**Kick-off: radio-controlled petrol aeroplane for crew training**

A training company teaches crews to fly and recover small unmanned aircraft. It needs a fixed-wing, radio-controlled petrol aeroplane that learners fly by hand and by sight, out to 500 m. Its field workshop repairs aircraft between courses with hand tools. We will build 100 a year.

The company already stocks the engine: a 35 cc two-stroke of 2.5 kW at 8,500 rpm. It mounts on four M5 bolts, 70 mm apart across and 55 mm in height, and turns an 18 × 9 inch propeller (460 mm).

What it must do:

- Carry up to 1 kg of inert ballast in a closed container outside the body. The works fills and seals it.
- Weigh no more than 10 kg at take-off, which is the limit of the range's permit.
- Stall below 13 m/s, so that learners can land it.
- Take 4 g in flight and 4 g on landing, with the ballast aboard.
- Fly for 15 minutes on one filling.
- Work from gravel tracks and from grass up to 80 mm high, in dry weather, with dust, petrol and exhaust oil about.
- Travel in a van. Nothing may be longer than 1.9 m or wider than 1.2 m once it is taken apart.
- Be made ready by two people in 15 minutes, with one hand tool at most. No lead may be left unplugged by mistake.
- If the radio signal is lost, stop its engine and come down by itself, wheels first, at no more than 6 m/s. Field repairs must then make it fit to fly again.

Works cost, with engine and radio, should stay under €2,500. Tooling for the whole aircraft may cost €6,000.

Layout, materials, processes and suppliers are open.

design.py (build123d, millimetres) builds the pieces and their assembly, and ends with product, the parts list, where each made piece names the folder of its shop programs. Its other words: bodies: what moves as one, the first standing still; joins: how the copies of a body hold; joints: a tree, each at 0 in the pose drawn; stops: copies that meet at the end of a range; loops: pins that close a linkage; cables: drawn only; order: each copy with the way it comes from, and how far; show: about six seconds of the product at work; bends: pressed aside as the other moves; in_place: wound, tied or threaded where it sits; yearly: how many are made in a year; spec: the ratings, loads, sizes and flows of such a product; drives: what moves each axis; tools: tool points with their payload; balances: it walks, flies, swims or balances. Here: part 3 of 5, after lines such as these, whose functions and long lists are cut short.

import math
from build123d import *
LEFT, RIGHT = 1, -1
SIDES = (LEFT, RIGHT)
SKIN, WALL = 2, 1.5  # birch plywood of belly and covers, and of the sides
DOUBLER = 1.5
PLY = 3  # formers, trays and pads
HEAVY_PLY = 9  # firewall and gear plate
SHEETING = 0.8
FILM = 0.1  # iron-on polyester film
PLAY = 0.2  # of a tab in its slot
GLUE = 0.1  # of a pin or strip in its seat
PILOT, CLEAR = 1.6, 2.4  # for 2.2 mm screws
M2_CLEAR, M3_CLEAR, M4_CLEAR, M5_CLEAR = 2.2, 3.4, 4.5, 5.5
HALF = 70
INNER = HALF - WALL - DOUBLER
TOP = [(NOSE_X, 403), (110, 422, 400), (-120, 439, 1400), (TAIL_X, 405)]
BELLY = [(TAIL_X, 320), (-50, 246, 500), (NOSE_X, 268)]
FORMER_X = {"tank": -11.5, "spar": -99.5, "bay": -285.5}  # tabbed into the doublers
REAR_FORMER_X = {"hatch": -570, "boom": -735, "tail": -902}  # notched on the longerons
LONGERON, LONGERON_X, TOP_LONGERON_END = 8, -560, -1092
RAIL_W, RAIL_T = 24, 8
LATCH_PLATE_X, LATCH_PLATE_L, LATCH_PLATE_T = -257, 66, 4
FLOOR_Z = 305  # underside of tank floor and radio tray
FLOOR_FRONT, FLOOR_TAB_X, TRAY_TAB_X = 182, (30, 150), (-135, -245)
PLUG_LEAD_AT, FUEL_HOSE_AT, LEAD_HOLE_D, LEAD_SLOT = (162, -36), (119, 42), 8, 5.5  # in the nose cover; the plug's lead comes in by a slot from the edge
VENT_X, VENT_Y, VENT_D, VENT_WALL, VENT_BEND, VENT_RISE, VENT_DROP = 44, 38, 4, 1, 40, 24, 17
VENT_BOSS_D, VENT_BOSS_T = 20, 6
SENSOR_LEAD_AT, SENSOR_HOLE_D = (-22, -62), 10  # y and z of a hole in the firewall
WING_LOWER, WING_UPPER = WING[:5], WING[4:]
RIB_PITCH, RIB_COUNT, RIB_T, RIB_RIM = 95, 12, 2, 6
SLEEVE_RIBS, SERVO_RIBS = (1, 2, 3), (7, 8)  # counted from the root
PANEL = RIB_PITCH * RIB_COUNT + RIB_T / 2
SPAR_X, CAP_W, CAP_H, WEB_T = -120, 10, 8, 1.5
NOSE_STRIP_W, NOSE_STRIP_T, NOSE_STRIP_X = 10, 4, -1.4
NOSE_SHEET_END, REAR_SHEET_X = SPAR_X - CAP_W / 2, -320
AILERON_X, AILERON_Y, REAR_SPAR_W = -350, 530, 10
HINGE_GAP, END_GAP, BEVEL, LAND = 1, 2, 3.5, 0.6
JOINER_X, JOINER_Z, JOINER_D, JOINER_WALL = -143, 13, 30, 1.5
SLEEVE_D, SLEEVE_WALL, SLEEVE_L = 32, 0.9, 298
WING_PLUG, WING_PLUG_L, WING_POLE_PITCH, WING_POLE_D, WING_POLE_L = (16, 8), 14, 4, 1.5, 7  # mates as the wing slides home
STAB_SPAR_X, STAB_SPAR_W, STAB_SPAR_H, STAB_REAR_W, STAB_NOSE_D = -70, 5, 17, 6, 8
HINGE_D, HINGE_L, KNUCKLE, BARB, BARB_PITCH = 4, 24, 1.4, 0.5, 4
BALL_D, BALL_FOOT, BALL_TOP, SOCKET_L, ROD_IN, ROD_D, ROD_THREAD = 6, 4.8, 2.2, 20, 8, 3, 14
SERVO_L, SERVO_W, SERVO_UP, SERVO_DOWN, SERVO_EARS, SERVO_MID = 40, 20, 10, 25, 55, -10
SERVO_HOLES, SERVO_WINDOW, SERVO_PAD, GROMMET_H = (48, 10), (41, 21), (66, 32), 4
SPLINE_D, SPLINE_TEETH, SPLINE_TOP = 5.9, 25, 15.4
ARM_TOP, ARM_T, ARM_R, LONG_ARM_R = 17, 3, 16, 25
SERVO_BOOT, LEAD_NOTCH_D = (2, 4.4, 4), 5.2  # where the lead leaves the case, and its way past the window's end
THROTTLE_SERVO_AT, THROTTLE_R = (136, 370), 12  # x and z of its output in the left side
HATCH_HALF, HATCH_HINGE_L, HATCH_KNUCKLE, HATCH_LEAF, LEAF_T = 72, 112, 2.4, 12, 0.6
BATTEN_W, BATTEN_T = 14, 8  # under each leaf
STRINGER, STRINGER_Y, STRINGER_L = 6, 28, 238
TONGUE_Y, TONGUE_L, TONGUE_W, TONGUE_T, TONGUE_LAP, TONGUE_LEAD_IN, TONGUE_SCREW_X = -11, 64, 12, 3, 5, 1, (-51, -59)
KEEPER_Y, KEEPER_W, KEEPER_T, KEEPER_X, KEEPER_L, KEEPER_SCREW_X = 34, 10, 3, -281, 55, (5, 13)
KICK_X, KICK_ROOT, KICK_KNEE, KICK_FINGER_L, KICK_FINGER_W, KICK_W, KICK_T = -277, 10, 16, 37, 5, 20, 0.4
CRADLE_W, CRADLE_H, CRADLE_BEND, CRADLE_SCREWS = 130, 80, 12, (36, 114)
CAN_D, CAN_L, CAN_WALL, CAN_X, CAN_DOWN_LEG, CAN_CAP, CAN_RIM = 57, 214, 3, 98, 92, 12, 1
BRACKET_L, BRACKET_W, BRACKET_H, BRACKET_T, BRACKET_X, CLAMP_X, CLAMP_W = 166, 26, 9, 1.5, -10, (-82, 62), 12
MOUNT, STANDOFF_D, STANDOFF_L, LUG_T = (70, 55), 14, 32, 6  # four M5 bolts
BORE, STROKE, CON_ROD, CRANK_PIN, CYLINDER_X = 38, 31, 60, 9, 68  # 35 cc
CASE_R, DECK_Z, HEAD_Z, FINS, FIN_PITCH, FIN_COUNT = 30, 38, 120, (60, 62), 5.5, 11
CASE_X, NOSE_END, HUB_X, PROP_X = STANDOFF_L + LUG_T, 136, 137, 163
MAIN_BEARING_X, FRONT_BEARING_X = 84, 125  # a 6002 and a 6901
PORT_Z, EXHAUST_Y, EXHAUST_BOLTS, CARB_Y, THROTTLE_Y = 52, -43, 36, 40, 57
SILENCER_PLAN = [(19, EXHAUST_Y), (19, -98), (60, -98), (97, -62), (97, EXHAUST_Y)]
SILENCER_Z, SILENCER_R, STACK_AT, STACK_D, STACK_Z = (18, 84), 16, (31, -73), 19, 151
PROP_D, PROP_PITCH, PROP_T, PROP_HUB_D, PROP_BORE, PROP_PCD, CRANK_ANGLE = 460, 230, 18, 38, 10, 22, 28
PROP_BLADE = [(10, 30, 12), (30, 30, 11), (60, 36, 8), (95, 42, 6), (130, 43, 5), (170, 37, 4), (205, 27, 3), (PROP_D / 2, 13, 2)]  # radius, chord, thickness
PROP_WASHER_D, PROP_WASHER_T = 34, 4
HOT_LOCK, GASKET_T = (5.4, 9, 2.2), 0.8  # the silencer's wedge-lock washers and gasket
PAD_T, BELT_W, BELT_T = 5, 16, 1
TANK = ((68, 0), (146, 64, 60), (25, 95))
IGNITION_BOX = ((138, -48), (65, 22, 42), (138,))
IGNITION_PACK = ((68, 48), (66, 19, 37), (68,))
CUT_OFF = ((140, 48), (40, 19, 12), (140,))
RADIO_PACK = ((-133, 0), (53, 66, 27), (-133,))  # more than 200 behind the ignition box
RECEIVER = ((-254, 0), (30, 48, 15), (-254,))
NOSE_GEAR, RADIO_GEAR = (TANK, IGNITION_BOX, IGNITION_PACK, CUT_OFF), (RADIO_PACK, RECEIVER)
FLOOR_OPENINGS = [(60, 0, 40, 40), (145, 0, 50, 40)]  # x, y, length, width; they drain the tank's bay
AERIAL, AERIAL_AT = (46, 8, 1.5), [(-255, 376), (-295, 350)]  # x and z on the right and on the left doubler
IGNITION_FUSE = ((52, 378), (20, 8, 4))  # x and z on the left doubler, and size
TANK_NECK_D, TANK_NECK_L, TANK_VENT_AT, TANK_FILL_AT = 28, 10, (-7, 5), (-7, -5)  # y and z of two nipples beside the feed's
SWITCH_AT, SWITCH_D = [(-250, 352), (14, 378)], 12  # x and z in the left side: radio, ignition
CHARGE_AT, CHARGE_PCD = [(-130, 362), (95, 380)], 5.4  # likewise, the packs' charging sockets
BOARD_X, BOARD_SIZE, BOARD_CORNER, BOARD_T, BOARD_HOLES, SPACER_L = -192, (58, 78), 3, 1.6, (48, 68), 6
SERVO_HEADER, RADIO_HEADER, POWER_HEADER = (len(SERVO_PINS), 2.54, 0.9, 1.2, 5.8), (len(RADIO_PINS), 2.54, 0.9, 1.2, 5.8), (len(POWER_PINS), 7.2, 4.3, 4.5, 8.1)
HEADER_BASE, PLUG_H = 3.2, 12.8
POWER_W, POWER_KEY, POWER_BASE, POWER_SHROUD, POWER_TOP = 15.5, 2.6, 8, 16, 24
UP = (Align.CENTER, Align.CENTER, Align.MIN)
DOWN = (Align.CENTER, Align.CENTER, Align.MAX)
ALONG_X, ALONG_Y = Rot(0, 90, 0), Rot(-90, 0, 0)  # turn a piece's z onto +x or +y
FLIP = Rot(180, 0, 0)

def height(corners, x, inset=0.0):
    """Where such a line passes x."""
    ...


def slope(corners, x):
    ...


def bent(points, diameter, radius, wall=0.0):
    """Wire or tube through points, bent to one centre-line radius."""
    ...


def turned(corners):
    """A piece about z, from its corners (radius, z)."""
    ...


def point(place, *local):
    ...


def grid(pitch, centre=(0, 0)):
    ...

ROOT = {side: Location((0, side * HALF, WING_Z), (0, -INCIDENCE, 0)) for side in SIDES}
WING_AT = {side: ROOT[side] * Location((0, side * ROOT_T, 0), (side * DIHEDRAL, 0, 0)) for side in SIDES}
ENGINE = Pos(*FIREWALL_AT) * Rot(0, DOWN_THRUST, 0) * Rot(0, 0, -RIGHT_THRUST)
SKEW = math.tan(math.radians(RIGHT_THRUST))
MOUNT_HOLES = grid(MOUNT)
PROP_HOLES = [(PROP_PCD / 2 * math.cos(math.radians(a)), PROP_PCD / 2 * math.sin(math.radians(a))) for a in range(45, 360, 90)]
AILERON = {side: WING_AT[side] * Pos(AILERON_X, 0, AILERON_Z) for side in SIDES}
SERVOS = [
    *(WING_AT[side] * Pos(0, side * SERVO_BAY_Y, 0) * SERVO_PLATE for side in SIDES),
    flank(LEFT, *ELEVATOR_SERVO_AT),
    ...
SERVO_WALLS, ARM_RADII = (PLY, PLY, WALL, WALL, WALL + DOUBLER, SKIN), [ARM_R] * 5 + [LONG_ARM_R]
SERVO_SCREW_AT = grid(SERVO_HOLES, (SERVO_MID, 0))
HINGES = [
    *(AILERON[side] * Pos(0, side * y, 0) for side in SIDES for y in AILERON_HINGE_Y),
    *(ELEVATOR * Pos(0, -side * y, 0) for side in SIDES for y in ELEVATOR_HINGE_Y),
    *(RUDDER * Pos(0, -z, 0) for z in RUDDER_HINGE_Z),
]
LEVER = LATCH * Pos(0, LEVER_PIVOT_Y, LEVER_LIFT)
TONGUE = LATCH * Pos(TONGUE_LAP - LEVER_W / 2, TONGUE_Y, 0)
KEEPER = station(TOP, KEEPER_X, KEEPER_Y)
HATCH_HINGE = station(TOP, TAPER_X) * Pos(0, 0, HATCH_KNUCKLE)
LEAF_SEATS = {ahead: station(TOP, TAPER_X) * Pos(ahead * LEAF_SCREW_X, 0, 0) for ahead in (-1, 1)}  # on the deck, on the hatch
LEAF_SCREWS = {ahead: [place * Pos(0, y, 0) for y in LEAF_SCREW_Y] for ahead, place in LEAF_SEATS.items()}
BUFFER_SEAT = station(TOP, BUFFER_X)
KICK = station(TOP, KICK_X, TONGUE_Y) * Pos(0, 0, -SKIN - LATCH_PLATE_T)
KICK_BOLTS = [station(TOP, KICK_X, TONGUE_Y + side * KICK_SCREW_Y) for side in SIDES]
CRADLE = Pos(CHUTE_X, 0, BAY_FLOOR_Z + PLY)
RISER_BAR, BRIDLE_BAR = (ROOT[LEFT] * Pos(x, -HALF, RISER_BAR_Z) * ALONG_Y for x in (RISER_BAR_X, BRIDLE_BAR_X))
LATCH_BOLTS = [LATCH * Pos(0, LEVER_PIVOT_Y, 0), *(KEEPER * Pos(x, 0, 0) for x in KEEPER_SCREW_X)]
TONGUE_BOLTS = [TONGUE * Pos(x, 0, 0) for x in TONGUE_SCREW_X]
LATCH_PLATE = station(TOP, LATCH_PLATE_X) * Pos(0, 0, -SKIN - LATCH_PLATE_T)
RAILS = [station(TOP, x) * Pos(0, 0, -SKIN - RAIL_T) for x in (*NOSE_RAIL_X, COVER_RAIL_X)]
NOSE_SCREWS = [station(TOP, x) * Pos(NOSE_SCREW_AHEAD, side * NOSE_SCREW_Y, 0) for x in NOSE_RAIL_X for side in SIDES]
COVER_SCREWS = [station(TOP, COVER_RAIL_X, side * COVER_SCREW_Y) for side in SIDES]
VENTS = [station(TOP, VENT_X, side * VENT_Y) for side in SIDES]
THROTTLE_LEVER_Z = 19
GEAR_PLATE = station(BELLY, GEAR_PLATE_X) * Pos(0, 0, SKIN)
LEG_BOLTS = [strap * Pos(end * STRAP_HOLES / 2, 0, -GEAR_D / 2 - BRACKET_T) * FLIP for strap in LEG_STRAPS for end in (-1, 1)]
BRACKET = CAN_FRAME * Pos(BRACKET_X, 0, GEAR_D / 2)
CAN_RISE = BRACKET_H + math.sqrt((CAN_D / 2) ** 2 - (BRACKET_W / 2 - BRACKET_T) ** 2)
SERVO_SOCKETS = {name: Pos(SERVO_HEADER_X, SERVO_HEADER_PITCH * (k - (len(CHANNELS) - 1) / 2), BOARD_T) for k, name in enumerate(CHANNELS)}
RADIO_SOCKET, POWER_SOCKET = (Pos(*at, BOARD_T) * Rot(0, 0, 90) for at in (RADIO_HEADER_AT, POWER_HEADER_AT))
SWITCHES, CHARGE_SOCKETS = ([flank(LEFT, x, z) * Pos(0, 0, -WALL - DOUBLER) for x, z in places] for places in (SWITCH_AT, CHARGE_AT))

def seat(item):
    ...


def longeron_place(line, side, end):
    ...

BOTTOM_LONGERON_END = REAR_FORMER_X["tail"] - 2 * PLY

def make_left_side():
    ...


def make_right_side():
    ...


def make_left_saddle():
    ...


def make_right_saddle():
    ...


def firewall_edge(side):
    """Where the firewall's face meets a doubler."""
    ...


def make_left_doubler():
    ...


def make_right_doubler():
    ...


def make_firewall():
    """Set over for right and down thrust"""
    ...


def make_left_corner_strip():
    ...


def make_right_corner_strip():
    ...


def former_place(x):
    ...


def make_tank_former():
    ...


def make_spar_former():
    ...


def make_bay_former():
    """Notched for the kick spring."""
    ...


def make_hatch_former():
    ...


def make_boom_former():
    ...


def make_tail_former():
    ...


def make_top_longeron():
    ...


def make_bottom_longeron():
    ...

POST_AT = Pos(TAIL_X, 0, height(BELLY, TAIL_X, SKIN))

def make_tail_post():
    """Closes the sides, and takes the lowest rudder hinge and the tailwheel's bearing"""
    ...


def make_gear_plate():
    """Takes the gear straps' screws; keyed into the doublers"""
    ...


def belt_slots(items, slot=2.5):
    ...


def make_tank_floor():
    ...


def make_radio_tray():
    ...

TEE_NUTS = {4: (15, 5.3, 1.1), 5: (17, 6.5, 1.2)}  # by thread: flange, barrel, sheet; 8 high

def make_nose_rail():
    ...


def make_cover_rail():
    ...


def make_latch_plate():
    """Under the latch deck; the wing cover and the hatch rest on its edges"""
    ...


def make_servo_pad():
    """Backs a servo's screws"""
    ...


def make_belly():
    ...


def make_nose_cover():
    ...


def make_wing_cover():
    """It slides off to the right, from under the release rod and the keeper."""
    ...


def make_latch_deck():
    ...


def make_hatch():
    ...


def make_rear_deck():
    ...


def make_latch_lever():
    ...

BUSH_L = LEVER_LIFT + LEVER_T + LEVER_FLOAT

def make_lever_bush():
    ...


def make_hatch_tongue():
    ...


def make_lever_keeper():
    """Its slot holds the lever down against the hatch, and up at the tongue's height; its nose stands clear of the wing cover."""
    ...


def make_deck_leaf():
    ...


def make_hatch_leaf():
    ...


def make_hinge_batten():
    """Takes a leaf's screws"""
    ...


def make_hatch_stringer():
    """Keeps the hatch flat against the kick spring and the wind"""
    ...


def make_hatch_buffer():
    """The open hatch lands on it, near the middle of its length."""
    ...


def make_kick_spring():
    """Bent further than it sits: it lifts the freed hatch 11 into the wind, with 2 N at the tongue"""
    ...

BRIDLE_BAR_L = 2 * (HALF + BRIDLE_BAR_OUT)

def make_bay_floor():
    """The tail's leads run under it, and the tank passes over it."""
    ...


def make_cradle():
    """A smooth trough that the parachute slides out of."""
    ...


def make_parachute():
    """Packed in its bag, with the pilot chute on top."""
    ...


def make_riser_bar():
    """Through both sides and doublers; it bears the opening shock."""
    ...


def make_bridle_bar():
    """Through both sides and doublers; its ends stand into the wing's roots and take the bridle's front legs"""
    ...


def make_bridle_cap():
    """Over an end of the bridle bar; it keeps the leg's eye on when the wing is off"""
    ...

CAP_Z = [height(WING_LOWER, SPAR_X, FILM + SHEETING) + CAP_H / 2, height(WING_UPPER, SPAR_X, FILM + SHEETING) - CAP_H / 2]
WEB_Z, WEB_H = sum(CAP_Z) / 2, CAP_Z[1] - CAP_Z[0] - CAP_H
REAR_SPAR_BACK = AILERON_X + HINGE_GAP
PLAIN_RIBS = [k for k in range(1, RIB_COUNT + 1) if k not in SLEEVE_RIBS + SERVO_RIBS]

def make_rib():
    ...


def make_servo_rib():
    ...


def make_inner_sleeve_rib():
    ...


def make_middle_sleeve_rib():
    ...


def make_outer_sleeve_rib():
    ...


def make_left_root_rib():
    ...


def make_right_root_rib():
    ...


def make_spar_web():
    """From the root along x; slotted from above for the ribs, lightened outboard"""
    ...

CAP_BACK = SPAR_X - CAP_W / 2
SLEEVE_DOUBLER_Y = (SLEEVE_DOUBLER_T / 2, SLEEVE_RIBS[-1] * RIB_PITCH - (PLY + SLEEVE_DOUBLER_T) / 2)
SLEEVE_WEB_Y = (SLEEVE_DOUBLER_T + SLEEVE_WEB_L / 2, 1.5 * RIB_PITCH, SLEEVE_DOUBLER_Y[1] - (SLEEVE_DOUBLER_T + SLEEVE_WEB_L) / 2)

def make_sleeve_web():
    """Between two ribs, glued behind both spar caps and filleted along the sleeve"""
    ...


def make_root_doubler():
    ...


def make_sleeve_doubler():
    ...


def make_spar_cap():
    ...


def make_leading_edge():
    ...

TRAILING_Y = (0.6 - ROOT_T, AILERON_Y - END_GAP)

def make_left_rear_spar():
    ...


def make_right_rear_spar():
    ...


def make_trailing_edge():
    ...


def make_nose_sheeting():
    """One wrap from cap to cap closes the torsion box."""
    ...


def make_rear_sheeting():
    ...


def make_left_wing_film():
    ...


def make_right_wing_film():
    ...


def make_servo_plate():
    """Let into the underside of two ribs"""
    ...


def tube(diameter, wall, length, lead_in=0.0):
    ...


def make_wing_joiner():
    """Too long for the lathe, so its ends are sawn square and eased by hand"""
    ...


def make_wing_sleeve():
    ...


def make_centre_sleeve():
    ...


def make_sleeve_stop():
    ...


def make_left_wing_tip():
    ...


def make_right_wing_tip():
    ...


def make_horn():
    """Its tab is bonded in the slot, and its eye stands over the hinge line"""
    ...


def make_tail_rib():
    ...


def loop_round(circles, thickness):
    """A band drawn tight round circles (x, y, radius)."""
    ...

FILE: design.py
def make_canister_bracket():
    """A channel across both right legs; the canister lies on its lips"""
    with BuildPart() as channel:
        with BuildSketch(Plane.YZ):
            for inset, mode in ((0, Mode.ADD), (BRACKET_T, Mode.SUBTRACT)):
                with Locations((0, 2 * BRACKET_H)):
                    RectangleRounded(BRACKET_W - 2 * inset, 4 * BRACKET_H - 2 * inset, 2 * BRACKET_T - inset, mode=mode)
            Rectangle(2 * BRACKET_W, 2 * BRACKET_H, mode=Mode.INTERSECT)
        extrude(amount=BRACKET_L / 2, both=True)
        with Locations(*[BRACKET.inverse() * bolt for bolt in LEG_BOLTS]):
            Cylinder(M3_CLEAR / 2, 4 * BRACKET_T, mode=Mode.SUBTRACT)
    return channel.part


def make_canister_clamp():
    corner, radius = BRACKET_W / 2 - 2 * BRACKET_T, 2 * BRACKET_T
    with BuildPart() as clamp:
        with BuildSketch(Plane.YZ):
            add(loop_round([(-corner, radius, radius), (corner, radius, radius), (0, CAN_RISE, CAN_D / 2)], 0.8))
        extrude(amount=CLAMP_W / 2, both=True)
        with Locations((0, 0, -0.4)):
            Box(CLAMP_W, 12, 4, align=DOWN)  # its ratchet
    return clamp.part


# Engine, bought complete


def along_x(corners):
    """A piece about x, from its corners (x, radius)."""
    with BuildPart() as piece:
        with BuildSketch():
            Polygon(*corners, align=None)
        revolve(axis=Axis.X)
    return piece.part


def make_backplate():
    with BuildPart() as plate:
        with BuildSketch(Plane.YZ.offset(STANDOFF_L)):
            Circle(CASE_R)
            for y, z in MOUNT_HOLES[2:]:
                SlotCenterPoint((0, 0), (y, z), STANDOFF_D)
            with Locations(*MOUNT_HOLES):
                Circle(M5_CLEAR / 2, mode=Mode.SUBTRACT)
        extrude(amount=LUG_T)
        add(along_x([(CASE_X, 0), (CASE_X, 25), (CYLINDER_X - 8, 25), (CYLINDER_X - 8, 0)]))
        add(along_x([(STANDOFF_L, 0), (STANDOFF_L, 21), (CYLINDER_X - 12, 21), (CYLINDER_X - 12, 0)]), mode=Mode.SUBTRACT)
    return plate.part


SENSOR_SEAT = Pos(NOSE_END - 12, 0, 0) * Rot(140, 0, 0) * Pos(0, 0, 14)


def make_crankcase():
    with BuildPart() as case:
        add(along_x([(CASE_X, 0), (CASE_X, CASE_R), (88, CASE_R), (96, 20), (NOSE_END, 15), (NOSE_END, 0)]))
        with BuildSketch(Plane.XY.offset(10)):
            with Locations((CYLINDER_X, 0)):
                RectangleRounded(52, 52, 8)
        extrude(amount=DECK_Z - 10)
        for angle in (0, 90):
            with BuildSketch(Plane.XY.rotated((angle, 0, 0))):
                Polygon((88, -28), (130, -14), (130, 14), (88, 28), align=None)  # gussets on the nose
            extrude(amount=2, both=True)
        seats = [(CASE_X, 25), (MAIN_BEARING_X, 25), (MAIN_BEARING_X, 16), (MAIN_BEARING_X + 9, 16), (MAIN_BEARING_X + 9, 14), (MAIN_BEARING_X + 11, 9), (FRONT_BEARING_X, 9), (FRONT_BEARING_X, 12), (NOSE_END, 12)]
        add(along_x([(CASE_X, 0), *seats, (NOSE_END, 0)]), mode=Mode.SUBTRACT)
        with Locations((CYLINDER_X, 0, 20)):
            Cylinder(BORE / 2, DECK_Z, align=UP, mode=Mode.SUBTRACT)
        with Locations(SENSOR_SEAT):
            Box(24, 12, 10, align=UP, mode=Mode.SUBTRACT)  # seat of the Hall sensor
    return case.part


def make_hall_sensor():
    with BuildPart() as sensor:
        Box(24, 12, 7, align=UP)
        chamfer(sensor.edges().group_by(Axis.Z)[-1], 1.5)
    return sensor.part


CROWN = 20  # above the piston pin


def make_cylinder():
    """About its bore, with z from the crankshaft; exhaust to -y, intake to +y."""
    top = STROKE / 2 + CON_ROD + CROWN + 1
    with BuildPart() as barrel:
        with BuildSketch(Plane.XY.offset(DECK_Z)):
            RectangleRounded(52, 52, 8)
        extrude(amount=5)
        with Locations((0, 0, DECK_Z)):
            Cylinder(23, HEAD_Z - DECK_Z, align=UP)
        for k in range(FIN_COUNT):
            with BuildSketch(Plane.XY.offset(HEAD_Z - 5 - k * FIN_PITCH)):
                RectangleRounded(*FINS, 5)
            extrude(amount=-1.8)
        with BuildSketch(Plane.XY.offset(HEAD_Z)):
            RectangleRounded(FINS[0] - 10, FINS[1] - 10, 5)
        extrude(amount=-2)
        with Locations((0, (EXHAUST_Y + CARB_Y) / 2, PORT_Z)):
            Box(26, CARB_Y - EXHAUST_Y, 20)
        with Locations((0, (EXHAUST_Y - 20) / 2, PORT_Z)):
            Box(EXHAUST_BOLTS + 12, -20 - EXHAUST_Y, 20)
        add(turned([(0, DECK_Z), (BORE / 2, DECK_Z), (BORE / 2, top), (13, top), (5, top + 8), (5, HEAD_Z), (0, HEAD_Z)]), mode=Mode.SUBTRACT)  # plug thread M10 x 1
        with Locations((0, EXHAUST_Y / 2, PORT_Z)):
            Box(20, -EXHAUST_Y, 12, mode=Mode.SUBTRACT)
        with Locations(Pos(0, 0, PORT_Z) * ALONG_Y):
            Cylinder(6, CARB_Y, align=UP, mode=Mode.SUBTRACT)
        with Locations(*[Pos(end * EXHAUST_BOLTS / 2, EXHAUST_Y, PORT_Z) * ALONG_Y for end in (-1, 1)]):
            Cylinder(2.5, 15, align=UP, mode=Mode.SUBTRACT)  # M5
    return barrel.part


def make_crankshaft():
    """Overhung crank; the pin stands toward +y."""
    web = CYLINDER_X + 7
    steps = [(web, 23), (MAIN_BEARING_X - 1, 23), (MAIN_BEARING_X - 1, 10), (MAIN_BEARING_X, 10), (MAIN_BEARING_X, 7.5), (FRONT_BEARING_X, 7.5), (FRONT_BEARING_X, 6), (PROP_X - 4, 6), (PROP_X - 4, 0)]
    with BuildPart() as crank:
        add(along_x([(web, 0), *steps]))
        with Locations((web, 19, 19), (web, 19, -19)):
            Box(16, 30, 22, mode=Mode.SUBTRACT)  # leaves the counterweight
        with Locations(Pos(CYLINDER_X + 1, STROKE / 2, 0) * ALONG_X):
            Cylinder(CRANK_PIN / 2, 14)
    return crank.part


def make_prop_hub():
    """With the 10 mm spigot, four M4 holes and the timing magnet's ring."""
    face = PROP_X + PROP_T + PROP_WASHER_T
    with BuildPart() as hub:
        add(along_x([(HUB_X, 6), (HUB_X, 15), (HUB_X + 10, 15), (HUB_X + 12, 14), (PROP_X - 4, 14), (PROP_X - 2, 16), (PROP_X, 16), (PROP_X, PROP_BORE / 2 - 0.03), (face, PROP_BORE / 2 - 0.03), (face, 0), (PROP_X - 4, 0), (PROP_X - 4, 6)]))
        with Locations(*[Pos(PROP_X, y, z) * ALONG_X for y, z in PROP_HOLES]):
            Cylinder(2, 12, align=DOWN, mode=Mode.SUBTRACT)
    return hub.part


def make_con_rod():
    with BuildPart() as rod:
        with BuildSketch(Plane.YZ):
            Rectangle(8, CON_ROD, align=(Align.CENTER, Align.MIN))
        extrude(amount=3, both=True)
        for z, eye in ((0, 8), (CON_ROD, 7)):
            with Locations(Pos(0, 0, z) * ALONG_X):
                Cylinder(eye, 12)
                Cylinder(CRANK_PIN / 2 + 0.03, 12, mode=Mode.SUBTRACT)  # needle bearing
    return rod.part


def make_piston():
    """About its pin, with one ring."""
    radius = BORE / 2 - 0.04
    with BuildPart() as piston:
        ring = [(radius, CROWN - 5), (radius - 0.4, CROWN - 5), (radius - 0.4, CROWN - 3.5), (radius, CROWN - 3.5)]
        add(turned([(0, CROWN), (0, CROWN - 4), (radius - 3, CROWN - 4), (radius - 2, -14), (radius, -14), *ring, (radius, CROWN)]))
        with Locations(ALONG_X):
            Cylinder(CRANK_PIN / 2, BORE - 3)
            with Locations((0, 0, -11.3), (0, 0, 11.3)):
                Cylinder(7, 10)
    return piston.part


def make_shaft_seal():
    return tube(24, 5.95, 4)


def make_spark_plug():
    with BuildPart() as plug:
        add(turned([(0, -16), (1, -16), (1, -14), (5, -14), (5, 0), (6.5, 0), (6.5, 7), (4.5, 7), (4.5, 26), (2, 26), (2, 32), (0, 32)]))
        with BuildSketch(Plane.XY.offset(1)):
            RegularPolygon(7, 6, major_radius=False)
        extrude(amount=5)
    return plug.part


PLUG_CAP_TOP, PLUG_BOOT_END = 36, -56


def make_plug_cap():
    """A screened elbow, with its boot pointing aft."""
    with BuildPart() as cap:
        add(turned([(0, 7), (10, 7), (10, 13), (7.5, 16), (7.5, PLUG_CAP_TOP), (0, PLUG_CAP_TOP)]))
        with Locations((0, 0, PLUG_CAP_TOP)):
            Sphere(7.4)
            add(along_x([(0, 0), (0, 7), (-18, 7), (-18, 5.5), (PLUG_BOOT_END, 3.5), (PLUG_BOOT_END, 0)]))
        add(turned([(0, 7), (4.5, 7), (4.5, 26), (2, 26), (2, 32), (0, 32)]), mode=Mode.SUBTRACT)
    return cap.part


NIPPLE_AT = (21, 6, 16)


def make_carburettor():
    """Diaphragm type, about its throttle shaft"""
    half = THROTTLE_Y - CARB_Y
    with BuildPart() as body:
        Box(30, 2 * half, 28)
        fillet(body.edges().filter_by(Axis.Y), 3)
        with Locations((16.5, 0, 0), (-16.5, 0, 0)):
            Box(3, 26, 22)  # pump and metering covers
        with Locations(Pos(0, half, 0) * ALONG_Y):
            Cone(9, 12, 10, align=UP)
        with Locations((NIPPLE_AT[0] - 1, NIPPLE_AT[1], 0)):
            Box(8, 7, 7)
        with Locations((*NIPPLE_AT[:2], 0)):
            Cylinder(2, NIPPLE_AT[2], align=UP)
        with Locations(ALONG_Y):
            Cylinder(6, 80, mode=Mode.SUBTRACT)
        Cylinder(2.05, 30, mode=Mode.SUBTRACT)
    return body.part


def make_throttle_shaft():
    """Butterfly, shaft and lever, half open; the lever goes forward to shut it"""
    with BuildPart() as shaft:
        with Locations((0, 0, -16)):
            Cylinder(2, 16 + THROTTLE_LEVER_Z, align=UP)
            Cylinder(3.5, 1.8, align=UP)
        with Locations(Rot(0, 0, -45) * ALONG_Y):
            Cylinder(5.8, 0.8)
        with Locations((0, 0, 14.2)):
            Cylinder(4, 2, align=UP)
        with BuildSketch(Plane.XY.offset(THROTTLE_LEVER_Z)):
            with Locations((0, -THROTTLE_R / 2)):
                SlotCenterToCenter(THROTTLE_R, 7, rotation=90)
            with Locations((0, -THROTTLE_R)):
                Circle(1, mode=Mode.SUBTRACT)  # M2
        extrude(amount=-3.5)
    return shaft.part

def silencer_room(wall):
    low, high = SILENCER_Z
    with BuildPart() as room:
        with BuildSketch(Plane.XY.offset(low)):
            Polygon(*SILENCER_PLAN, align=None)
            if wall:
                offset(amount=-wall, kind=Kind.INTERSECTION)
        extrude(amount=high - low, dir=(0, 0, 1))
        with BuildSketch(Plane.YZ):
            with Locations(((EXHAUST_Y + SILENCER_PLAN[1][1]) / 2, (low + high) / 2)):
                RectangleRounded(EXHAUST_Y - SILENCER_PLAN[1][1] - 2 * wall - 0.2, high - low - 2 * wall - 0.2, SILENCER_R - wall)
        extrude(amount=120, mode=Mode.INTERSECT)
    return room.part


SILENCER_FLANGE = 4


def make_silencer():
    """Welded box with its stack upward; the two bolts go in through tubes."""
    bolts = [Pos(CYLINDER_X + end * EXHAUST_BOLTS / 2, EXHAUST_Y, PORT_Z) * Rot(90, 0, 0) for end in (-1, 1)]
    with BuildPart() as hollow:
        add(silencer_room(1.5))
        with Locations(*bolts):
            Cylinder(6, 80, align=UP, mode=Mode.SUBTRACT)
    with BuildPart() as box:
        add(silencer_room(0))
        with Locations((*STACK_AT, PORT_Z)):
            Cylinder(STACK_D / 2, STACK_Z - PORT_Z, align=UP)
        add(hollow.part, mode=Mode.SUBTRACT)
        with Locations((CYLINDER_X, EXHAUST_Y - SILENCER_FLANGE / 2, PORT_Z)):
            Box(EXHAUST_BOLTS + 12, SILENCER_FLANGE, 20)
            Box(20, SILENCER_FLANGE, 12, mode=Mode.SUBTRACT)
        with Locations((*STACK_AT, PORT_Z)):
            Cylinder(STACK_D / 2 - 1, STACK_Z - PORT_Z, align=UP, mode=Mode.SUBTRACT)
        with Locations(*bolts):
            Cylinder(M5_CLEAR / 2, 2 * SILENCER_FLANGE, mode=Mode.SUBTRACT)
            with Locations((0, 0, SILENCER_FLANGE)):
                Cylinder(4.8, 80, align=UP, mode=Mode.SUBTRACT)
    return box.part


def make_exhaust_gasket():
    with BuildPart() as gasket:
        with BuildSketch():
            RectangleRounded(EXHAUST_BOLTS + 12, 20, 2)
            Rectangle(20, 12, mode=Mode.SUBTRACT)
            with GridLocations(EXHAUST_BOLTS, 0, 2, 1):
                Circle(M5_CLEAR / 2, mode=Mode.SUBTRACT)
        extrude(amount=GASKET_T)
    return gasket.part


def hub_holes():
    with BuildSketch() as holes:
        Circle(PROP_BORE / 2)
        with Locations(*PROP_HOLES):
            Circle(M4_CLEAR / 2)
    return holes.sketch


def make_propeller():
    """18 x 9, right-hand, blades along y."""
    with BuildPart() as blade:
        for radius, chord, thickness in PROP_BLADE:
            angle = min(math.degrees(math.atan(PROP_PITCH / (2 * math.pi * radius))), radius / 2)
            with BuildSketch(Plane.XZ.offset(-radius)):
                with BuildLine():
                    trailing, face, leading, back = (Vector(*at).rotate(Axis.Z, -angle) for at in ((0, -chord / 2), (-thickness * 0.3, 0), (0, chord / 2), (thickness * 0.7, 0)))
                    Spline(trailing, face, leading)
                    Spline(leading, back, trailing)
                make_face()
        loft()
    with BuildPart() as propeller:
        with Locations(ALONG_X):
            Cylinder(PROP_HUB_D / 2, PROP_T)
        with Locations(Location(), FLIP):
            add(blade.part)
        with BuildSketch(Plane.YZ):
            add(hub_holes())
        extrude(amount=PROP_T, both=True, mode=Mode.SUBTRACT)
    return propeller.part


def make_prop_washer():
    with BuildPart() as washer:
        with BuildSketch(Plane.YZ):
            Circle(PROP_WASHER_D / 2)
            add(hub_holes(), mode=Mode.SUBTRACT)
        extrude(amount=PROP_WASHER_T)
        chamfer(washer.faces().sort_by(Axis.X)[-1].outer_wire().edges(), 1.5)
    return washer.part


STANDOFF_OUTLINE = [(M5_CLEAR / 2, 0), (STANDOFF_D / 2 + 2, 0), (STANDOFF_D / 2 + 2, 3), (STANDOFF_D / 2, 7), (STANDOFF_D / 2, STANDOFF_L - 0.5), (STANDOFF_D / 2 - 0.5, STANDOFF_L), (M5_CLEAR / 2, STANDOFF_L)]


def make_standoff():
    """Its wide foot bears on the firewall; of brass, which keeps the balance at 35% of the chord with an empty tank, 11% ahead of the neutral point."""
    return turned(STANDOFF_OUTLINE)


# Fuel system


def make_tank():
    """500 ml, with the neck forward."""
    length, width, high = TANK[1]
    with BuildPart() as tank:
        for wall, mode in ((0, Mode.ADD), (1, Mode.SUBTRACT)):
            with BuildPart(mode=mode) as room:
                with Locations((0, 0, high / 2)):
                    Box(length - 2 * wall, width - 2 * wall, high - 2 * wall)
                fillet(room.edges(), 10 - wall)
                with Locations(Pos(length / 2 - 2, 0, high / 2) * ALONG_X):
                    Cylinder(TANK_NECK_D / 2 - wall, TANK_NECK_L + 2, align=UP)
    return tank.part


def make_tank_cap():
    """With three nipples: the feed draws by a hose and weighted filter, the vent's tube ends under the roof and the filler's on the floor."""
    neck, reach = TANK_NECK_D / 2, TANK[1][0] + TANK_NECK_L - 8
    outside = [(-8, neck), (-8, neck + 3), (3, neck + 3), (3, 2), (12, 2), (12, 1.2)]
    inside = [(22 - reach, 1.2), (22 - reach, 0), (-reach, 0), (-reach, 5.5), (24 - reach, 5.5), (24 - reach, 2.5), (0, 2.5), (0, neck)]
    with BuildPart() as cap:
        add(along_x(outside + inside))
        for (y, z), end in ((TANK_VENT_AT, 1), (TANK_FILL_AT, -1)):
            path = [(12, y, z), (-22, y, z), (-36, y, end * (TANK[1][2] / 2 - 3.5))]
            add(bent(path, 4, 10))
            add(bent(path, 2.4, 10), mode=Mode.SUBTRACT)
    return cap.part


VENT_PATH = [(0, 0, -VENT_DROP), (0, 0, VENT_RISE), (36, 0, VENT_RISE + 30)]


def make_vent_boss():
    """Steadies a pipe under the nose cover."""
    return ring(VENT_D + GLUE, VENT_BOSS_D, VENT_BOSS_T)


def make_vent_pipe():
    """The tank is filled and emptied through the left pipe, and breathes through the right one."""
    return bent(VENT_PATH, VENT_D, VENT_BEND, VENT_WALL)


def make_filler_cap():
    """Pushed over the filling pipe, whose mouth lies on z = 0."""
    return turned([(0, 0), (VENT_D / 2, 0), (VENT_D / 2, -10), (VENT_D / 2 + 1, -10), (VENT_D / 2 + 1, 1), (VENT_D / 2, 2), (0, 2)])


def grommet(bore, hole, panel_t, barb):
    """About z, on a panel that lies below z = 0."""
    inner, neck, lip = bore / 2, hole / 2, 1.8
    return turned([(inner, -panel_t - lip), (neck, -panel_t - lip), (neck + barb, -panel_t), (neck, -panel_t), (neck, 0), (neck + 2, 0), (neck + 2, lip), (inner, lip)])


def make_grommet():
    return grommet(5, LEAD_HOLE_D, SKIN, 1.5)


def make_firewall_grommet():
    return grommet(2.5, SENSOR_HOLE_D, HEAVY_PLY, 0.6)


# Radio and ignition


def boxed(item, radius):
    with BuildPart() as case:
        Box(*item[1], align=UP)
        fillet(case.edges().filter_by(Axis.X), radius)
    return case.part


def make_ignition_box():
    return boxed(IGNITION_BOX, 3)


def make_ignition_pack():
    return boxed(IGNITION_PACK, 7)


def make_cut_off():
    return boxed(CUT_OFF, 2)


def make_radio_pack():
    return boxed(RADIO_PACK, 7)


def make_receiver():
    return boxed(RECEIVER, 2)


def make_ignition_fuse():
    return boxed(IGNITION_FUSE, 1)


CHARGE_POLES = [(CHARGE_PCD / 2 * math.cos(math.radians(a)), CHARGE_PCD / 2 * math.sin(math.radians(a))) for a in (210, 90, 330)]  # minus, between the cells, plus
CHARGE_BACK = 10


def make_charge_socket():
    """M12, with three sunk contacts; its flange seats behind the wall at z = 0."""
    radius = SWITCH_D / 2
    with BuildPart() as socket:
        add(turned([(0, -6.5), (radius, -6.5), (radius, -2), (7.5, -2), (7.5, 0), (radius, 0), (radius, 9.5), (4.8, 9.5), (4.8, 8.5), (0, 8.5)]))
        with Locations(*CHARGE_POLES):
            Cylinder(0.8, CHARGE_BACK, align=DOWN)  # solder cups
        with Locations(*[(x, y, 9.5) for x, y in CHARGE_POLES]):
            Cylinder(0.6, 8, align=DOWN, mode=Mode.SUBTRACT)
    return socket.part


WING_POLES = [(k * WING_POLE_PITCH, 0) for k in (-1, 0, 1)]


def make_wing_plug():
    """Glued in the root rib, flush with its face."""
    with BuildPart() as plug_:
        Box(*WING_PLUG, WING_PLUG_L, align=DOWN)
        with Locations(*WING_POLES):
            Cylinder(WING_POLE_D / 2, WING_POLE_L, align=UP)
        chamfer(plug_.faces().group_by(Axis.Z)[-1].edges(), 0.4)
    return plug_.part


def make_wing_socket():
    """Glued in the side while it is mated, so that it lies in line."""
    with BuildPart() as socket:
        Box(*WING_PLUG, WING_PLUG_L, align=UP)
        with Locations(*[Pos(x, y, 0) * FLIP for x, y in WING_POLES]):
            CounterSinkHole(WING_POLE_D / 2, WING_POLE_D, WING_POLE_L + 1)
    return socket.part


def make_aerial():
    with BuildPart() as dipole:
        Box(*AERIAL, align=UP)
        fillet(dipole.edges().filter_by(Axis.Z), 1)
    return dipole.part


def belt(item, radius):
    """A hook-and-loop strap round a unit and its pad, through two slots in the tray."""
    _, (_, width, high), _ = item
    circles = [(side * (width / 2 - r), z, r) for side, z, r in ((-1, 0.1 - PLY - PAD_T, 0.1), (1, 0.1 - PLY - PAD_T, 0.1), (1, high - radius, radius), (-1, high - radius, radius))]
    with BuildPart() as strap:
        with BuildSketch(Plane.YZ):
            add(loop_round(circles, BELT_T))
        extrude(amount=BELT_W / 2, both=True)
    return strap.part


def make_tank_strap():
    return belt(TANK, 10)


def make_ignition_box_strap():
    return belt(IGNITION_BOX, 3)


def make_ignition_pack_strap():
    return belt(IGNITION_PACK, 7)


def make_cut_off_strap():
    return belt(CUT_OFF, 2)


def make_radio_pack_strap():
    return belt(RADIO_PACK, 7)


def make_receiver_strap():
    return belt(RECEIVER, 2)


def make_nose_pad():
    with BuildPart() as pad:
        with BuildSketch():
            with Locations(((FLOOR_FRONT + FORMER_X["tank"]) / 2, 0)):
                RectangleRounded(FLOOR_FRONT - FORMER_X["tank"] - 10, 2 * INNER - 2, 5)
            add(belt_slots(NOSE_GEAR, 4), mode=Mode.SUBTRACT)
            for x, y, length, width in FLOOR_OPENINGS:
                with Locations((x, y)):
                    RectangleRounded(length, width, 6, mode=Mode.SUBTRACT)
        extrude(amount=PAD_T)
    return pad.part


def foam_pad(item):
    with BuildPart() as pad:
        with BuildSketch():
            RectangleRounded(*item[1][:2], 2)
        extrude(amount=PAD_T)
    return pad.part


def make_receiver_pad():
    return foam_pad(RECEIVER)


def make_radio_pack_pad():
    return foam_pad(RADIO_PACK)


def header_pins(kind):
    count, pitch = kind[:2]
    return [((k - (count - 1) / 2) * pitch, 0) for k in range(count)]


def make_power_board():
    """Feeds each servo from the pack through a resettable fuse of its own, so that one fault takes no other control."""
    with BuildPart() as board:
        with BuildSketch():
            RectangleRounded(*BOARD_SIZE, BOARD_CORNER)
            with Locations(*grid(BOARD_HOLES)):
                Circle(1.6, mode=Mode.SUBTRACT)
            for kind, places in ((SERVO_HEADER, SERVO_SOCKETS.values()), (RADIO_HEADER, [RADIO_SOCKET]), (POWER_HEADER, [POWER_SOCKET])):
                with Locations(*[tuple(point(place, *pin, 0))[:2] for place in places for pin in header_pins(kind)]):
                    Circle(kind[3] / 2, mode=Mode.SUBTRACT)
        extrude(amount=BOARD_T)
    return board.part


def header(kind):
    """Stands on the board; pin 1 lies toward -x, and the wall at -y keys and latches the plug."""
    count, pitch, pin, _, depth = kind
    with BuildPart() as piece:
        Box(count * pitch, depth, HEADER_BASE, align=UP)
        with Locations((0, (1 - depth) / 2)):
            Box((count - 1) * pitch, 1, 11, align=UP)
        with Locations(*[(x, y, -3.4) for x, y in header_pins(kind)]):
            Cylinder(pin / 2, 14, align=UP)
    return piece.part


def plug(kind):
    count, pitch, pin, _, depth = kind
    with BuildPart() as piece:
        with BuildSketch(Plane.XY.offset(HEADER_BASE)):
            Rectangle(count * pitch + 0.4, depth)
            with Locations((0, -depth / 2)):
                Rectangle((count - 1) * pitch + PLAY, 2 + PLAY, mode=Mode.SUBTRACT)
        extrude(amount=PLUG_H)
        with Locations(*header_pins(kind)):
            Cylinder(pin / 2, 12, align=UP, mode=Mode.SUBTRACT)
    return piece.part


def power_outline(inset):
    """XT60: the corners at pin 1, the return, are cut off."""
    with BuildSketch() as outline:
        Rectangle(POWER_W - 2 * inset, POWER_HEADER[4] - 2 * inset)
        chamfer(outline.vertices().group_by(Axis.X)[0], POWER_KEY - 0.6 * inset)
    return outline.sketch


def make_power_header():
    with BuildPart() as piece:
        extrude(power_outline(0), amount=POWER_SHROUD)
        with BuildSketch(Plane.XY.offset(POWER_BASE)):
            add(power_outline(0.7))
        extrude(amount=POWER_SHROUD, mode=Mode.SUBTRACT)
        with Locations(*header_pins(POWER_HEADER)):
            Cylinder(POWER_HEADER[2] / 2, 3.4, align=DOWN)
            Cylinder(1.75, POWER_SHROUD - 1, align=UP)
    return piece.part


def make_power_plug():
    with BuildPart() as piece:
        for inset, low in ((0.8, POWER_BASE + PLAY), (0, POWER_SHROUD)):
            with BuildSketch(Plane.XY.offset(low)):
                add(power_outline(inset))
            extrude(amount=POWER_TOP - low)
        with Locations(*header_pins(POWER_HEADER)):
            Cylinder(1.75, POWER_SHROUD, align=UP, mode=Mode.SUBTRACT)
    return piece.part


def make_board_spacer():
    """Brass, M3 x 6 with a 6 mm stud; it stands on z = 0."""
    thread_d, pitch, flats, stud, depth = 3, 0.5, 5.5, 6, 4.5
    with BuildPart() as spacer:
        Cylinder(0.59 * flats, SPACER_L, align=UP)
        chamfer(spacer.edges().filter_by(GeomType.CIRCLE), 0.08 * flats)
        with BuildSketch():
            RegularPolygon(flats / 2, 6, major_radius=False, rotation=30)
        extrude(amount=SPACER_L, mode=Mode.INTERSECT)
        with Locations((0, 0, SPACER_L)):
            Cylinder(thread_d / 2, depth, align=DOWN, mode=Mode.SUBTRACT)
        Cylinder(thread_d / 2 - 0.65 * pitch, 1.5 * pitch, align=DOWN)  # undercut
        with Locations((0, 0, -1.5 * pitch)):
            Cylinder(thread_d / 2, stud - 1.5 * pitch, align=DOWN)
        chamfer(spacer.edges().group_by(Axis.Z)[0], 0.6 * pitch)
    return spacer.part


def make_switch():
    """M12 toggle: the case seats behind the wall at z = 0."""
    with BuildPart() as switch:
        Box(29, 17.5, 20, align=DOWN)
        Cylinder(SWITCH_D / 2, 12, align=UP)
        with Locations((0, 0, 3)):
            Cylinder(4.4, 9, align=UP, mode=Mode.SUBTRACT)
        with Locations((-9.5, 0, -20), (0, 0, -20)):
            Box(0.8, 6.3, 8, align=DOWN)
    return switch.part


def make_switch_lever():
    with BuildPart() as lever:
        Sphere(4.35)
        Cone(1.8, 2.5, 16, align=UP)
        with Locations((0, 0, 16)):
            Sphere(2.55)
    return lever.part


# Servos, hinges and links


def make_servo_case():
    """The underside of its grommets lies on z = 0, the output is on z, and the lead leaves at +x."""
    with BuildPart() as case:
        with Locations((SERVO_MID, 0, -SERVO_DOWN)):
            Box(SERVO_L, SERVO_W, SERVO_UP + SERVO_DOWN, align=UP)
        fillet(case.edges().filter_by(Axis.Z), 1)
        with Locations((SERVO_MID + SERVO_L / 2, 0, 5 - SERVO_DOWN)):
            Box(*SERVO_BOOT, align=(Align.MIN, Align.CENTER, Align.CENTER))
        with BuildSketch(Plane.XY.offset(0.75)):
            with Locations((SERVO_MID, 0)):
                RectangleRounded(SERVO_EARS, SERVO_W - 1, 1.5)
        extrude(amount=2.5)
        with Locations(*SERVO_SCREW_AT):
            Cylinder(3.2, GROMMET_H, align=UP)
            Cylinder(CLEAR / 2, GROMMET_H, align=UP, mode=Mode.SUBTRACT)
        with Locations((0, 0, SERVO_UP)):
            Cylinder(6.5, 1.6, align=UP)
            with Locations((-8, 0)):
                Cylinder(5, 1.6, align=UP)
        with Locations((0, 0, SERVO_UP - 5)):
            Cylinder(SPLINE_D / 2 + 0.05, 8, align=UP, mode=Mode.SUBTRACT)
    return case.part


def spline(grown=0.0):
    with BuildSketch() as teeth:
        Polygon(*[tuple(Vector(SPLINE_D / 2 - 0.3 * (k % 2) + grown, 0).rotate(Axis.Z, 180 * k / SPLINE_TEETH))[:2] for k in range(2 * SPLINE_TEETH)], align=None)
    return teeth.sketch


def make_servo_output():
    with BuildPart() as shaft:
        with Locations((0, 0, SERVO_UP - 4.9)):
            Cylinder(SPLINE_D / 2, 6.9, align=UP)
        with BuildSketch(Plane.XY.offset(SERVO_UP + 2)):
            add(spline())
        extrude(amount=SPLINE_TOP - SERVO_UP - 2)
        with Locations((0, 0, SPLINE_TOP)):
            Hole(1.5, 6)  # M3
    return shaft.part


def servo_arm(radius):
    """A lever on a hub that fits the servo's output."""
    with BuildPart() as piece:
        with BuildSketch(Plane.XY.offset(ARM_TOP)):
            SlotCenterPoint((radius / 2, 0), (radius, 0), 7)
            with Locations((radius, 0)):
                Circle(1, mode=Mode.SUBTRACT)  # M2
        extrude(amount=-ARM_T)
        with Locations((0, 0, SERVO_UP + 2.2)):
            Cylinder(4.5, ARM_TOP - SERVO_UP - 2.2, align=UP)
        with BuildSketch(Plane.XY.offset(SPLINE_TOP)):
            add(spline(0.02))
        extrude(amount=-5, mode=Mode.SUBTRACT)
        Hole(1.6)
    return piece.part


def make_servo_arm():
    return servo_arm(ARM_R)


def make_long_servo_arm():
    return servo_arm(LONG_ARM_R)


def hinge_half(ahead):
    """Half of a barbed nylon hinge point, about y: the fork with the steel pin ahead, the tongue behind."""
    neck, radius = KNUCKLE + 0.2, HINGE_D / 2
    barbs = [corner for x in range(BARB_PITCH, HINGE_L - BARB_PITCH, BARB_PITCH) for corner in ((x, radius), (x + 2, radius - BARB), (x + 2, radius))]
    shank = [(neck, 0), (neck, radius), *barbs, (HINGE_L - 2, radius), (HINGE_L, 1), (HINGE_L, 0)]
    with BuildPart() as half:
        add(along_x([(ahead * x, r) for x, r in shank]))
        for y, width in ((-1.05, 0.7), (1.05, 0.7)) if ahead > 0 else ((0, 1.3),):
            with Locations((ahead * neck / 2, y, 0)):
                Box(neck, width, 2)
            with Locations(Pos(0, y, 0) * ALONG_Y):
                Cylinder(KNUCKLE, width)
        with Locations(ALONG_Y):
            Cylinder(0.5 if ahead > 0 else 0.53, 2, mode=Mode.ADD if ahead > 0 else Mode.SUBTRACT)
    return half.part


def make_hinge_fork():
    return hinge_half(1)


def make_hinge_tongue():
    return hinge_half(-1)


def make_link_ball():
    with BuildPart() as ball:
        Sphere(BALL_D / 2)
        split(bisect_by=Plane.XY.offset(BALL_TOP), keep=Keep.BOTTOM)
        add(turned([(0, -BALL_FOOT), (2.5, -BALL_FOOT), (2.5, 1 - BALL_FOOT), (1.7, -2.8), (1.7, 0), (0, 0)]))
        Hole(M2_CLEAR / 2)
    return ball.part


def make_link_socket():
    with BuildPart() as socket:
        Cylinder(4.8, 3)
        add(along_x([(4, 0), (4, 1.4), (8, 2.7), (SOCKET_L, 2.7), (SOCKET_L, ROD_D / 2), (SOCKET_L - ROD_IN - 2, ROD_D / 2), (SOCKET_L - ROD_IN - 2, 0)]))
        Sphere(BALL_D / 2 + 0.03, mode=Mode.SUBTRACT)
    return socket.part


# Standard parts


def screw(diameter, length, head, high):
    with BuildPart() as piece:
        Cylinder(head / 2, high, align=UP)
        chamfer(piece.edges().group_by(Axis.Z)[-1], high / 4)
        Cylinder(diameter / 2, length, align=DOWN)
        with BuildSketch(Plane.XY.offset(high)):
            RegularPolygon(0.4 * diameter, 6, major_radius=False)
        extrude(amount=-high / 2, mode=Mode.SUBTRACT)
    return piece.part


def nut(diameter, flats, high):
    with BuildPart() as piece:
        with BuildSketch():
            RegularPolygon(flats / 2, 6, major_radius=False)
            Circle(diameter / 2, mode=Mode.SUBTRACT)
        extrude(amount=high)
    return piece.part


def ring(bore, outside, width):
    return turned([(bore / 2, 0), (outside / 2, 0), (outside / 2, width), (bore / 2, width)])


def make_set_screw():
    return turned([(0, -4), (1.15, -4), (1.5, -3.6), (1.5, 0), (0, 0)])


def make_wing_screw():
    """Nylon thumb screw M5 x 12"""
    with BuildPart() as piece:
        add(turned([(0, -12), (2, -12), (2.5, -11.5), (2.5, 0), (6, 0), (6, 7.5), (10, 7.5), (10, 11.5), (0, 11.5)]))
        with Locations((0, 0, 9.5)), PolarLocations(10.5, 12):
            Cylinder(1.5, 4, mode=Mode.SUBTRACT)
    return piece.part


def tee_nut(thread):
    """Without the four prongs that sink into the wood"""
    flange, barrel, sheet = TEE_NUTS[thread]
    with BuildPart() as piece:
        add(turned([(thread / 2, sheet - 8), (barrel / 2, sheet - 8), (barrel / 2, 0), (flange / 2, 0), (flange / 2, sheet), (thread / 2, sheet)]))
        with BuildSketch(), PolarLocations(flange / 2, 4):
            Polygon((-3, 0), (1, 0), (0, 4.5), align=None)
        extrude(amount=sheet, mode=Mode.SUBTRACT)
    return piece.part


def make_firewall_nut():
    return tee_nut(5)


def make_cover_nut():
    return tee_nut(4)


def on_wing(side, x, y, z):
    return WING_AT[side] * Pos(x, side * y, z)


def rear_sheet_place(side, line):
    x = (REAR_SHEET_X + REAR_SPAR_BACK) / 2
    return on_wing(side, x, PANEL / 2, height(line, x, FILM + SHEETING / 2)) * Rot(0, -slope(line, x), 0)


def on_joiner(side, y):
    return ROOT[side] * Pos(JOINER_X, side * y, JOINER_Z) * ALONG_Y


def under(place, depth):
    """For a nut on the far side."""
    return place * Pos(0, 0, -depth) * FLIP


CYLINDER = ENGINE * Pos(CYLINDER_X, 0, 0)
EXHAUST = CYLINDER * Pos(0, EXHAUST_Y, PORT_Z) * Rot(90, 0, 0)
ENGINE_SEATS = [ENGINE * Pos(CASE_X, y, z) * ALONG_X for y, z in MOUNT_HOLES]
SILENCER_SEATS = [EXHAUST * Pos(end * EXHAUST_BOLTS / 2, 0, GASKET_T + SILENCER_FLANGE) for end in (-1, 1)]
SPARK_PLUG = CYLINDER * Pos(0, 0, HEAD_Z)
HALL_SENSOR = ENGINE * SENSOR_SEAT
TANK_CAP = seat(TANK) * Pos(TANK[1][0] / 2 + TANK_NECK_L, 0, TANK[1][2] / 2)
SWITCH_LEVERS = [switch * Pos(0, 0, 7.8) for switch in SWITCHES]
SWITCH_THROW = 22
VENT_TURN = (-60, 10)
PIPES = [place * Rot(0, 0, turn) for place, turn in zip(VENTS, VENT_TURN)]
FILLER_CAP = PIPES[0] * Plane(VENT_PATH[2], z_dir=Vector(VENT_PATH[2]) - Vector(VENT_PATH[1])).location
HINGE_BLOCKS = [place * Pos(HINGE_GAP + spar, 0, 0) for place, spar in zip(HINGES, [REAR_SPAR_W] * 8 + [STAB_REAR_W] * 6)]

if __name__ == "__main__":
    rib_, servo_rib, fork, tongue, ball, socket = make_rib(), make_servo_rib(), make_hinge_fork(), make_hinge_tongue(), make_link_ball(), make_link_socket()
    servo_case, servo_output, arm, horn, tail_rib = make_servo_case(), make_servo_output(), make_servo_arm(), make_horn(), make_tail_rib()
    short_screw, strap_screw, long_screw = screw(2.2, 9.5, 4.2, 1.8), screw(2.9, 16, 5.5, 2.4), screw(2.9, 32, 5.5, 2.4)
    m3_nut, m3_washer, m5_tee = nut(3, 5.5, 4), ring(3.2, 7, 0.5), make_firewall_nut()
    assembly = Compound(children=[
        Location() * make_left_side(),  # Left side-1
        Location() * make_right_side(),  # Right side-1
        Pos(0, INNER + DOUBLER / 2, 0) * make_left_doubler(),  # Left doubler-1
        Pos(0, -INNER - DOUBLER / 2, 0) * make_right_doubler(),  # Right doubler-1
        Location() * make_left_saddle(),  # Left saddle-1
        Location() * make_right_saddle(),  # Right saddle-1
        ENGINE * make_firewall(),  # Firewall-1
        firewall_edge(LEFT) * Pos(-HEAVY_PLY * math.hypot(1, SKEW), 0, 0) * make_left_corner_strip(),  # Left corner strip-1
        firewall_edge(RIGHT) * Pos(-HEAVY_PLY * math.hypot(1, SKEW), 0, 0) * make_right_corner_strip(),  # Right corner strip-1
        former_place(FORMER_X["tank"]) * make_tank_former(),  # Tank former-1
        former_place(FORMER_X["spar"]) * make_spar_former(),  # Spar former-1
        former_place(FORMER_X["bay"]) * make_bay_former(),  # Bay former-1
        former_place(REAR_FORMER_X["hatch"]) * make_hatch_former(),  # Hatch former-1
        former_place(REAR_FORMER_X["boom"]) * make_boom_former(),  # Boom former-1
        former_place(REAR_FORMER_X["tail"]) * make_tail_former(),  # Tail former-1
        *[longeron_place(TOP, side, TOP_LONGERON_END) * make_top_longeron() for side in SIDES],  # Top longeron
        *[longeron_place(BELLY, side, BOTTOM_LONGERON_END) * make_bottom_longeron() for side in SIDES],  # Bottom longeron
        POST_AT * make_tail_post(),  # Tail post-1
        GEAR_PLATE * make_gear_plate(),  # Gear plate-1
        Pos(0, 0, FLOOR_Z) * make_tank_floor(),  # Tank floor-1
        Pos(0, 0, FLOOR_Z) * make_radio_tray(),  # Radio tray-1
        CRADLE * Pos(0, 0, -PLY) * make_bay_floor(),  # Bay floor-1
        CRADLE * make_cradle(),  # Cradle-1
        *[CRADLE * Pos(x, y, SHEETING) * screw(2.2, 6.5, 4.2, 1.8) for x, y in grid(CRADLE_SCREWS)],  # Cradle screw
        CRADLE * Pos(0, 0, SHEETING) * make_parachute(),  # Parachute-1
        RISER_BAR * make_riser_bar(),  # Riser bar-1
        BRIDLE_BAR * make_bridle_bar(),  # Bridle bar-1
        *[BRIDLE_BAR * turn * Pos(0, 0, BRIDLE_BAR_L / 2) * make_bridle_cap() for turn in (Location(), FLIP)],  # Bridle cap
        *[place * make_nose_rail() for place in RAILS[:2]],  # Nose rail
        RAILS[2] * make_cover_rail(),  # Cover rail-1
        LATCH_PLATE * make_latch_plate(),  # Latch plate-1
        *[place * Pos(0, 0, -skin - PLY) * make_servo_pad() for place, skin in zip(SERVOS, SERVO_WALLS)],  # Servo pad
        Location() * make_belly(),  # Belly-1
        Location() * make_nose_cover(),  # Nose cover-1
        Location() * make_wing_cover(),  # Wing cover-1
        Location() * make_latch_deck(),  # Latch deck-1
        Location() * make_hatch(),  # Hatch-1
        Location() * make_rear_deck(),  # Rear deck-1
        *[place * make_cover_nut() for place in (under(screw_, SKIN + RAIL_T) for screw_ in COVER_SCREWS)],  # Cover nut
        *[place * screw(4, 12, 7.6, 2.2) for place in COVER_SCREWS],  # Cover screw
        *[place * short_screw for place in NOSE_SCREWS],  # Nose screw
        on_joiner(LEFT, -HALF) * make_centre_sleeve(),  # Centre sleeve-1
        on_joiner(LEFT, -HALF) * make_wing_joiner(),  # Wing joiner-1
        HATCH_HINGE * make_deck_leaf(),  # Deck leaf-1
        HATCH_HINGE * make_hatch_leaf(),  # Hatch leaf-1
        *[place * Pos(0, 0, -SKIN) * make_hinge_batten() for place in LEAF_SEATS.values()],  # Hinge batten
        *[place * Pos(0, 0, LEAF_T) * short_screw for place in LEAF_SCREWS[-1] + LEAF_SCREWS[1]],  # Leaf screw
        *[LEAF_SEATS[1] * Pos((BATTEN_W + STRINGER_L) / 2, side * STRINGER_Y, -SKIN) * make_hatch_stringer() for side in SIDES],  # Hatch stringer
        BUFFER_SEAT * make_hatch_buffer(),  # Hatch buffer-1
        KICK * make_kick_spring(),  # Kick spring-1
        *[place * screw(2, 10, 4, 1.6) for place in KICK_BOLTS],  # Kick screw
        *[under(place, SKIN + LATCH_PLATE_T + KICK_T) * nut(2, 4, 2.2) for place in KICK_BOLTS],  # Kick nut
        TONGUE * make_hatch_tongue(),  # Hatch tongue-1
        LEVER * make_latch_lever(),  # Latch lever-1
        LATCH_BOLTS[0] * make_lever_bush(),  # Lever bush-1
        LATCH_BOLTS[0] * Pos(0, 0, BUSH_L) * m3_washer,  # Lever washer-1
        LATCH_BOLTS[0] * Pos(0, 0, BUSH_L + 0.5) * screw(3, 20, 5.6, 2.4),  # Lever screw-1
        KEEPER * make_lever_keeper(),  # Lever keeper-1
        *[place * Pos(0, 0, KEEPER_T) * screw(3, 14, 5.6, 2.4) for place in LATCH_BOLTS[1:]],  # Keeper screw
        *[under(place, SKIN + LATCH_PLATE_T) * m3_nut for place in LATCH_BOLTS],  # Latch nut
        *[place * Pos(0, 0, TONGUE_T) * screw(3, 10, 5.6, 2.4) for place in TONGUE_BOLTS],  # Tongue screw
        *[under(place, SKIN) * m3_nut for place in TONGUE_BOLTS],  # Tongue nut
        ROOT[LEFT] * make_left_root_rib(),  # Left root rib-1

        ROOT[RIGHT] * make_right_root_rib(),  # Right root rib-1
        *[on_wing(side, 0, SLEEVE_RIBS[0] * RIB_PITCH, 0) * make_inner_sleeve_rib() for side in SIDES],  # Inner sleeve rib
        *[on_wing(side, 0, SLEEVE_RIBS[1] * RIB_PITCH, 0) * make_middle_sleeve_rib() for side in SIDES],  # Middle sleeve rib
        *[on_wing(side, 0, SLEEVE_RIBS[2] * RIB_PITCH, 0) * make_outer_sleeve_rib() for side in SIDES],  # Outer sleeve rib
        *[on_wing(side, 0, k * RIB_PITCH, 0) * rib_ for side in SIDES for k in PLAIN_RIBS],  # Rib
        *[on_wing(side, 0, k * RIB_PITCH, 0) * servo_rib for side in SIDES for k in SERVO_RIBS],  # Servo rib
        *[on_wing(side, SPAR_X, 0, WEB_Z) * Rot(0, 0, 90 * side) * make_spar_web() for side in SIDES],  # Spar web
        *[on_wing(side, SPAR_X, PANEL / 2, z) * make_spar_cap() for side in SIDES for z in CAP_Z],  # Spar cap
        *[on_wing(side, NOSE_STRIP_X - NOSE_STRIP_W / 2, PANEL / 2, 0) * make_leading_edge() for side in SIDES],  # Leading edge
        AILERON[LEFT] * Pos(0, PANEL / 2, 0) * make_left_rear_spar(),  # Left rear spar-1
        AILERON[RIGHT] * Pos(0, -PANEL / 2, 0) * make_right_rear_spar(),  # Right rear spar-1
        *[AILERON[side] * Pos(0, side * sum(TRAILING_Y) / 2, 0) * make_trailing_edge() for side in SIDES],  # Trailing edge
        *[on_wing(side, 0, PANEL / 2, 0) * make_nose_sheeting() for side in SIDES],  # Nose sheeting
        *[rear_sheet_place(side, line) * make_rear_sheeting() for side in SIDES for line in (WING_LOWER, WING_UPPER)],  # Rear sheeting
        on_wing(LEFT, 0, PANEL / 2, 0) * make_left_wing_film(),  # Left wing film-1
        on_wing(RIGHT, 0, PANEL / 2, 0) * make_right_wing_film(),  # Right wing film-1
        on_wing(LEFT, 0, PANEL, 0) * make_left_wing_tip(),  # Left wing tip-1
        on_wing(RIGHT, 0, PANEL, 0) * make_right_wing_tip(),  # Right wing tip-1
        *[place * make_servo_plate() for place in SERVOS[:2]],  # Servo plate
        *[on_joiner(side, SLEEVE_L / 2) * make_wing_sleeve() for side in SIDES],  # Wing sleeve
        *[on_joiner(side, SLEEVE_L + RIB_T / 2) * make_sleeve_stop() for side in SIDES],  # Sleeve stop
        *[on_wing(side, CAP_BACK, y, WEB_Z) * make_sleeve_web() for side in SIDES for y in SLEEVE_WEB_Y],  # Sleeve web
        *[on_wing(side, 0, SLEEVE_DOUBLER_Y[0], 0) * make_root_doubler() for side in SIDES],  # Root doubler
        *[on_wing(side, 0, SLEEVE_DOUBLER_Y[1], 0) * make_sleeve_doubler() for side in SIDES],  # Sleeve doubler
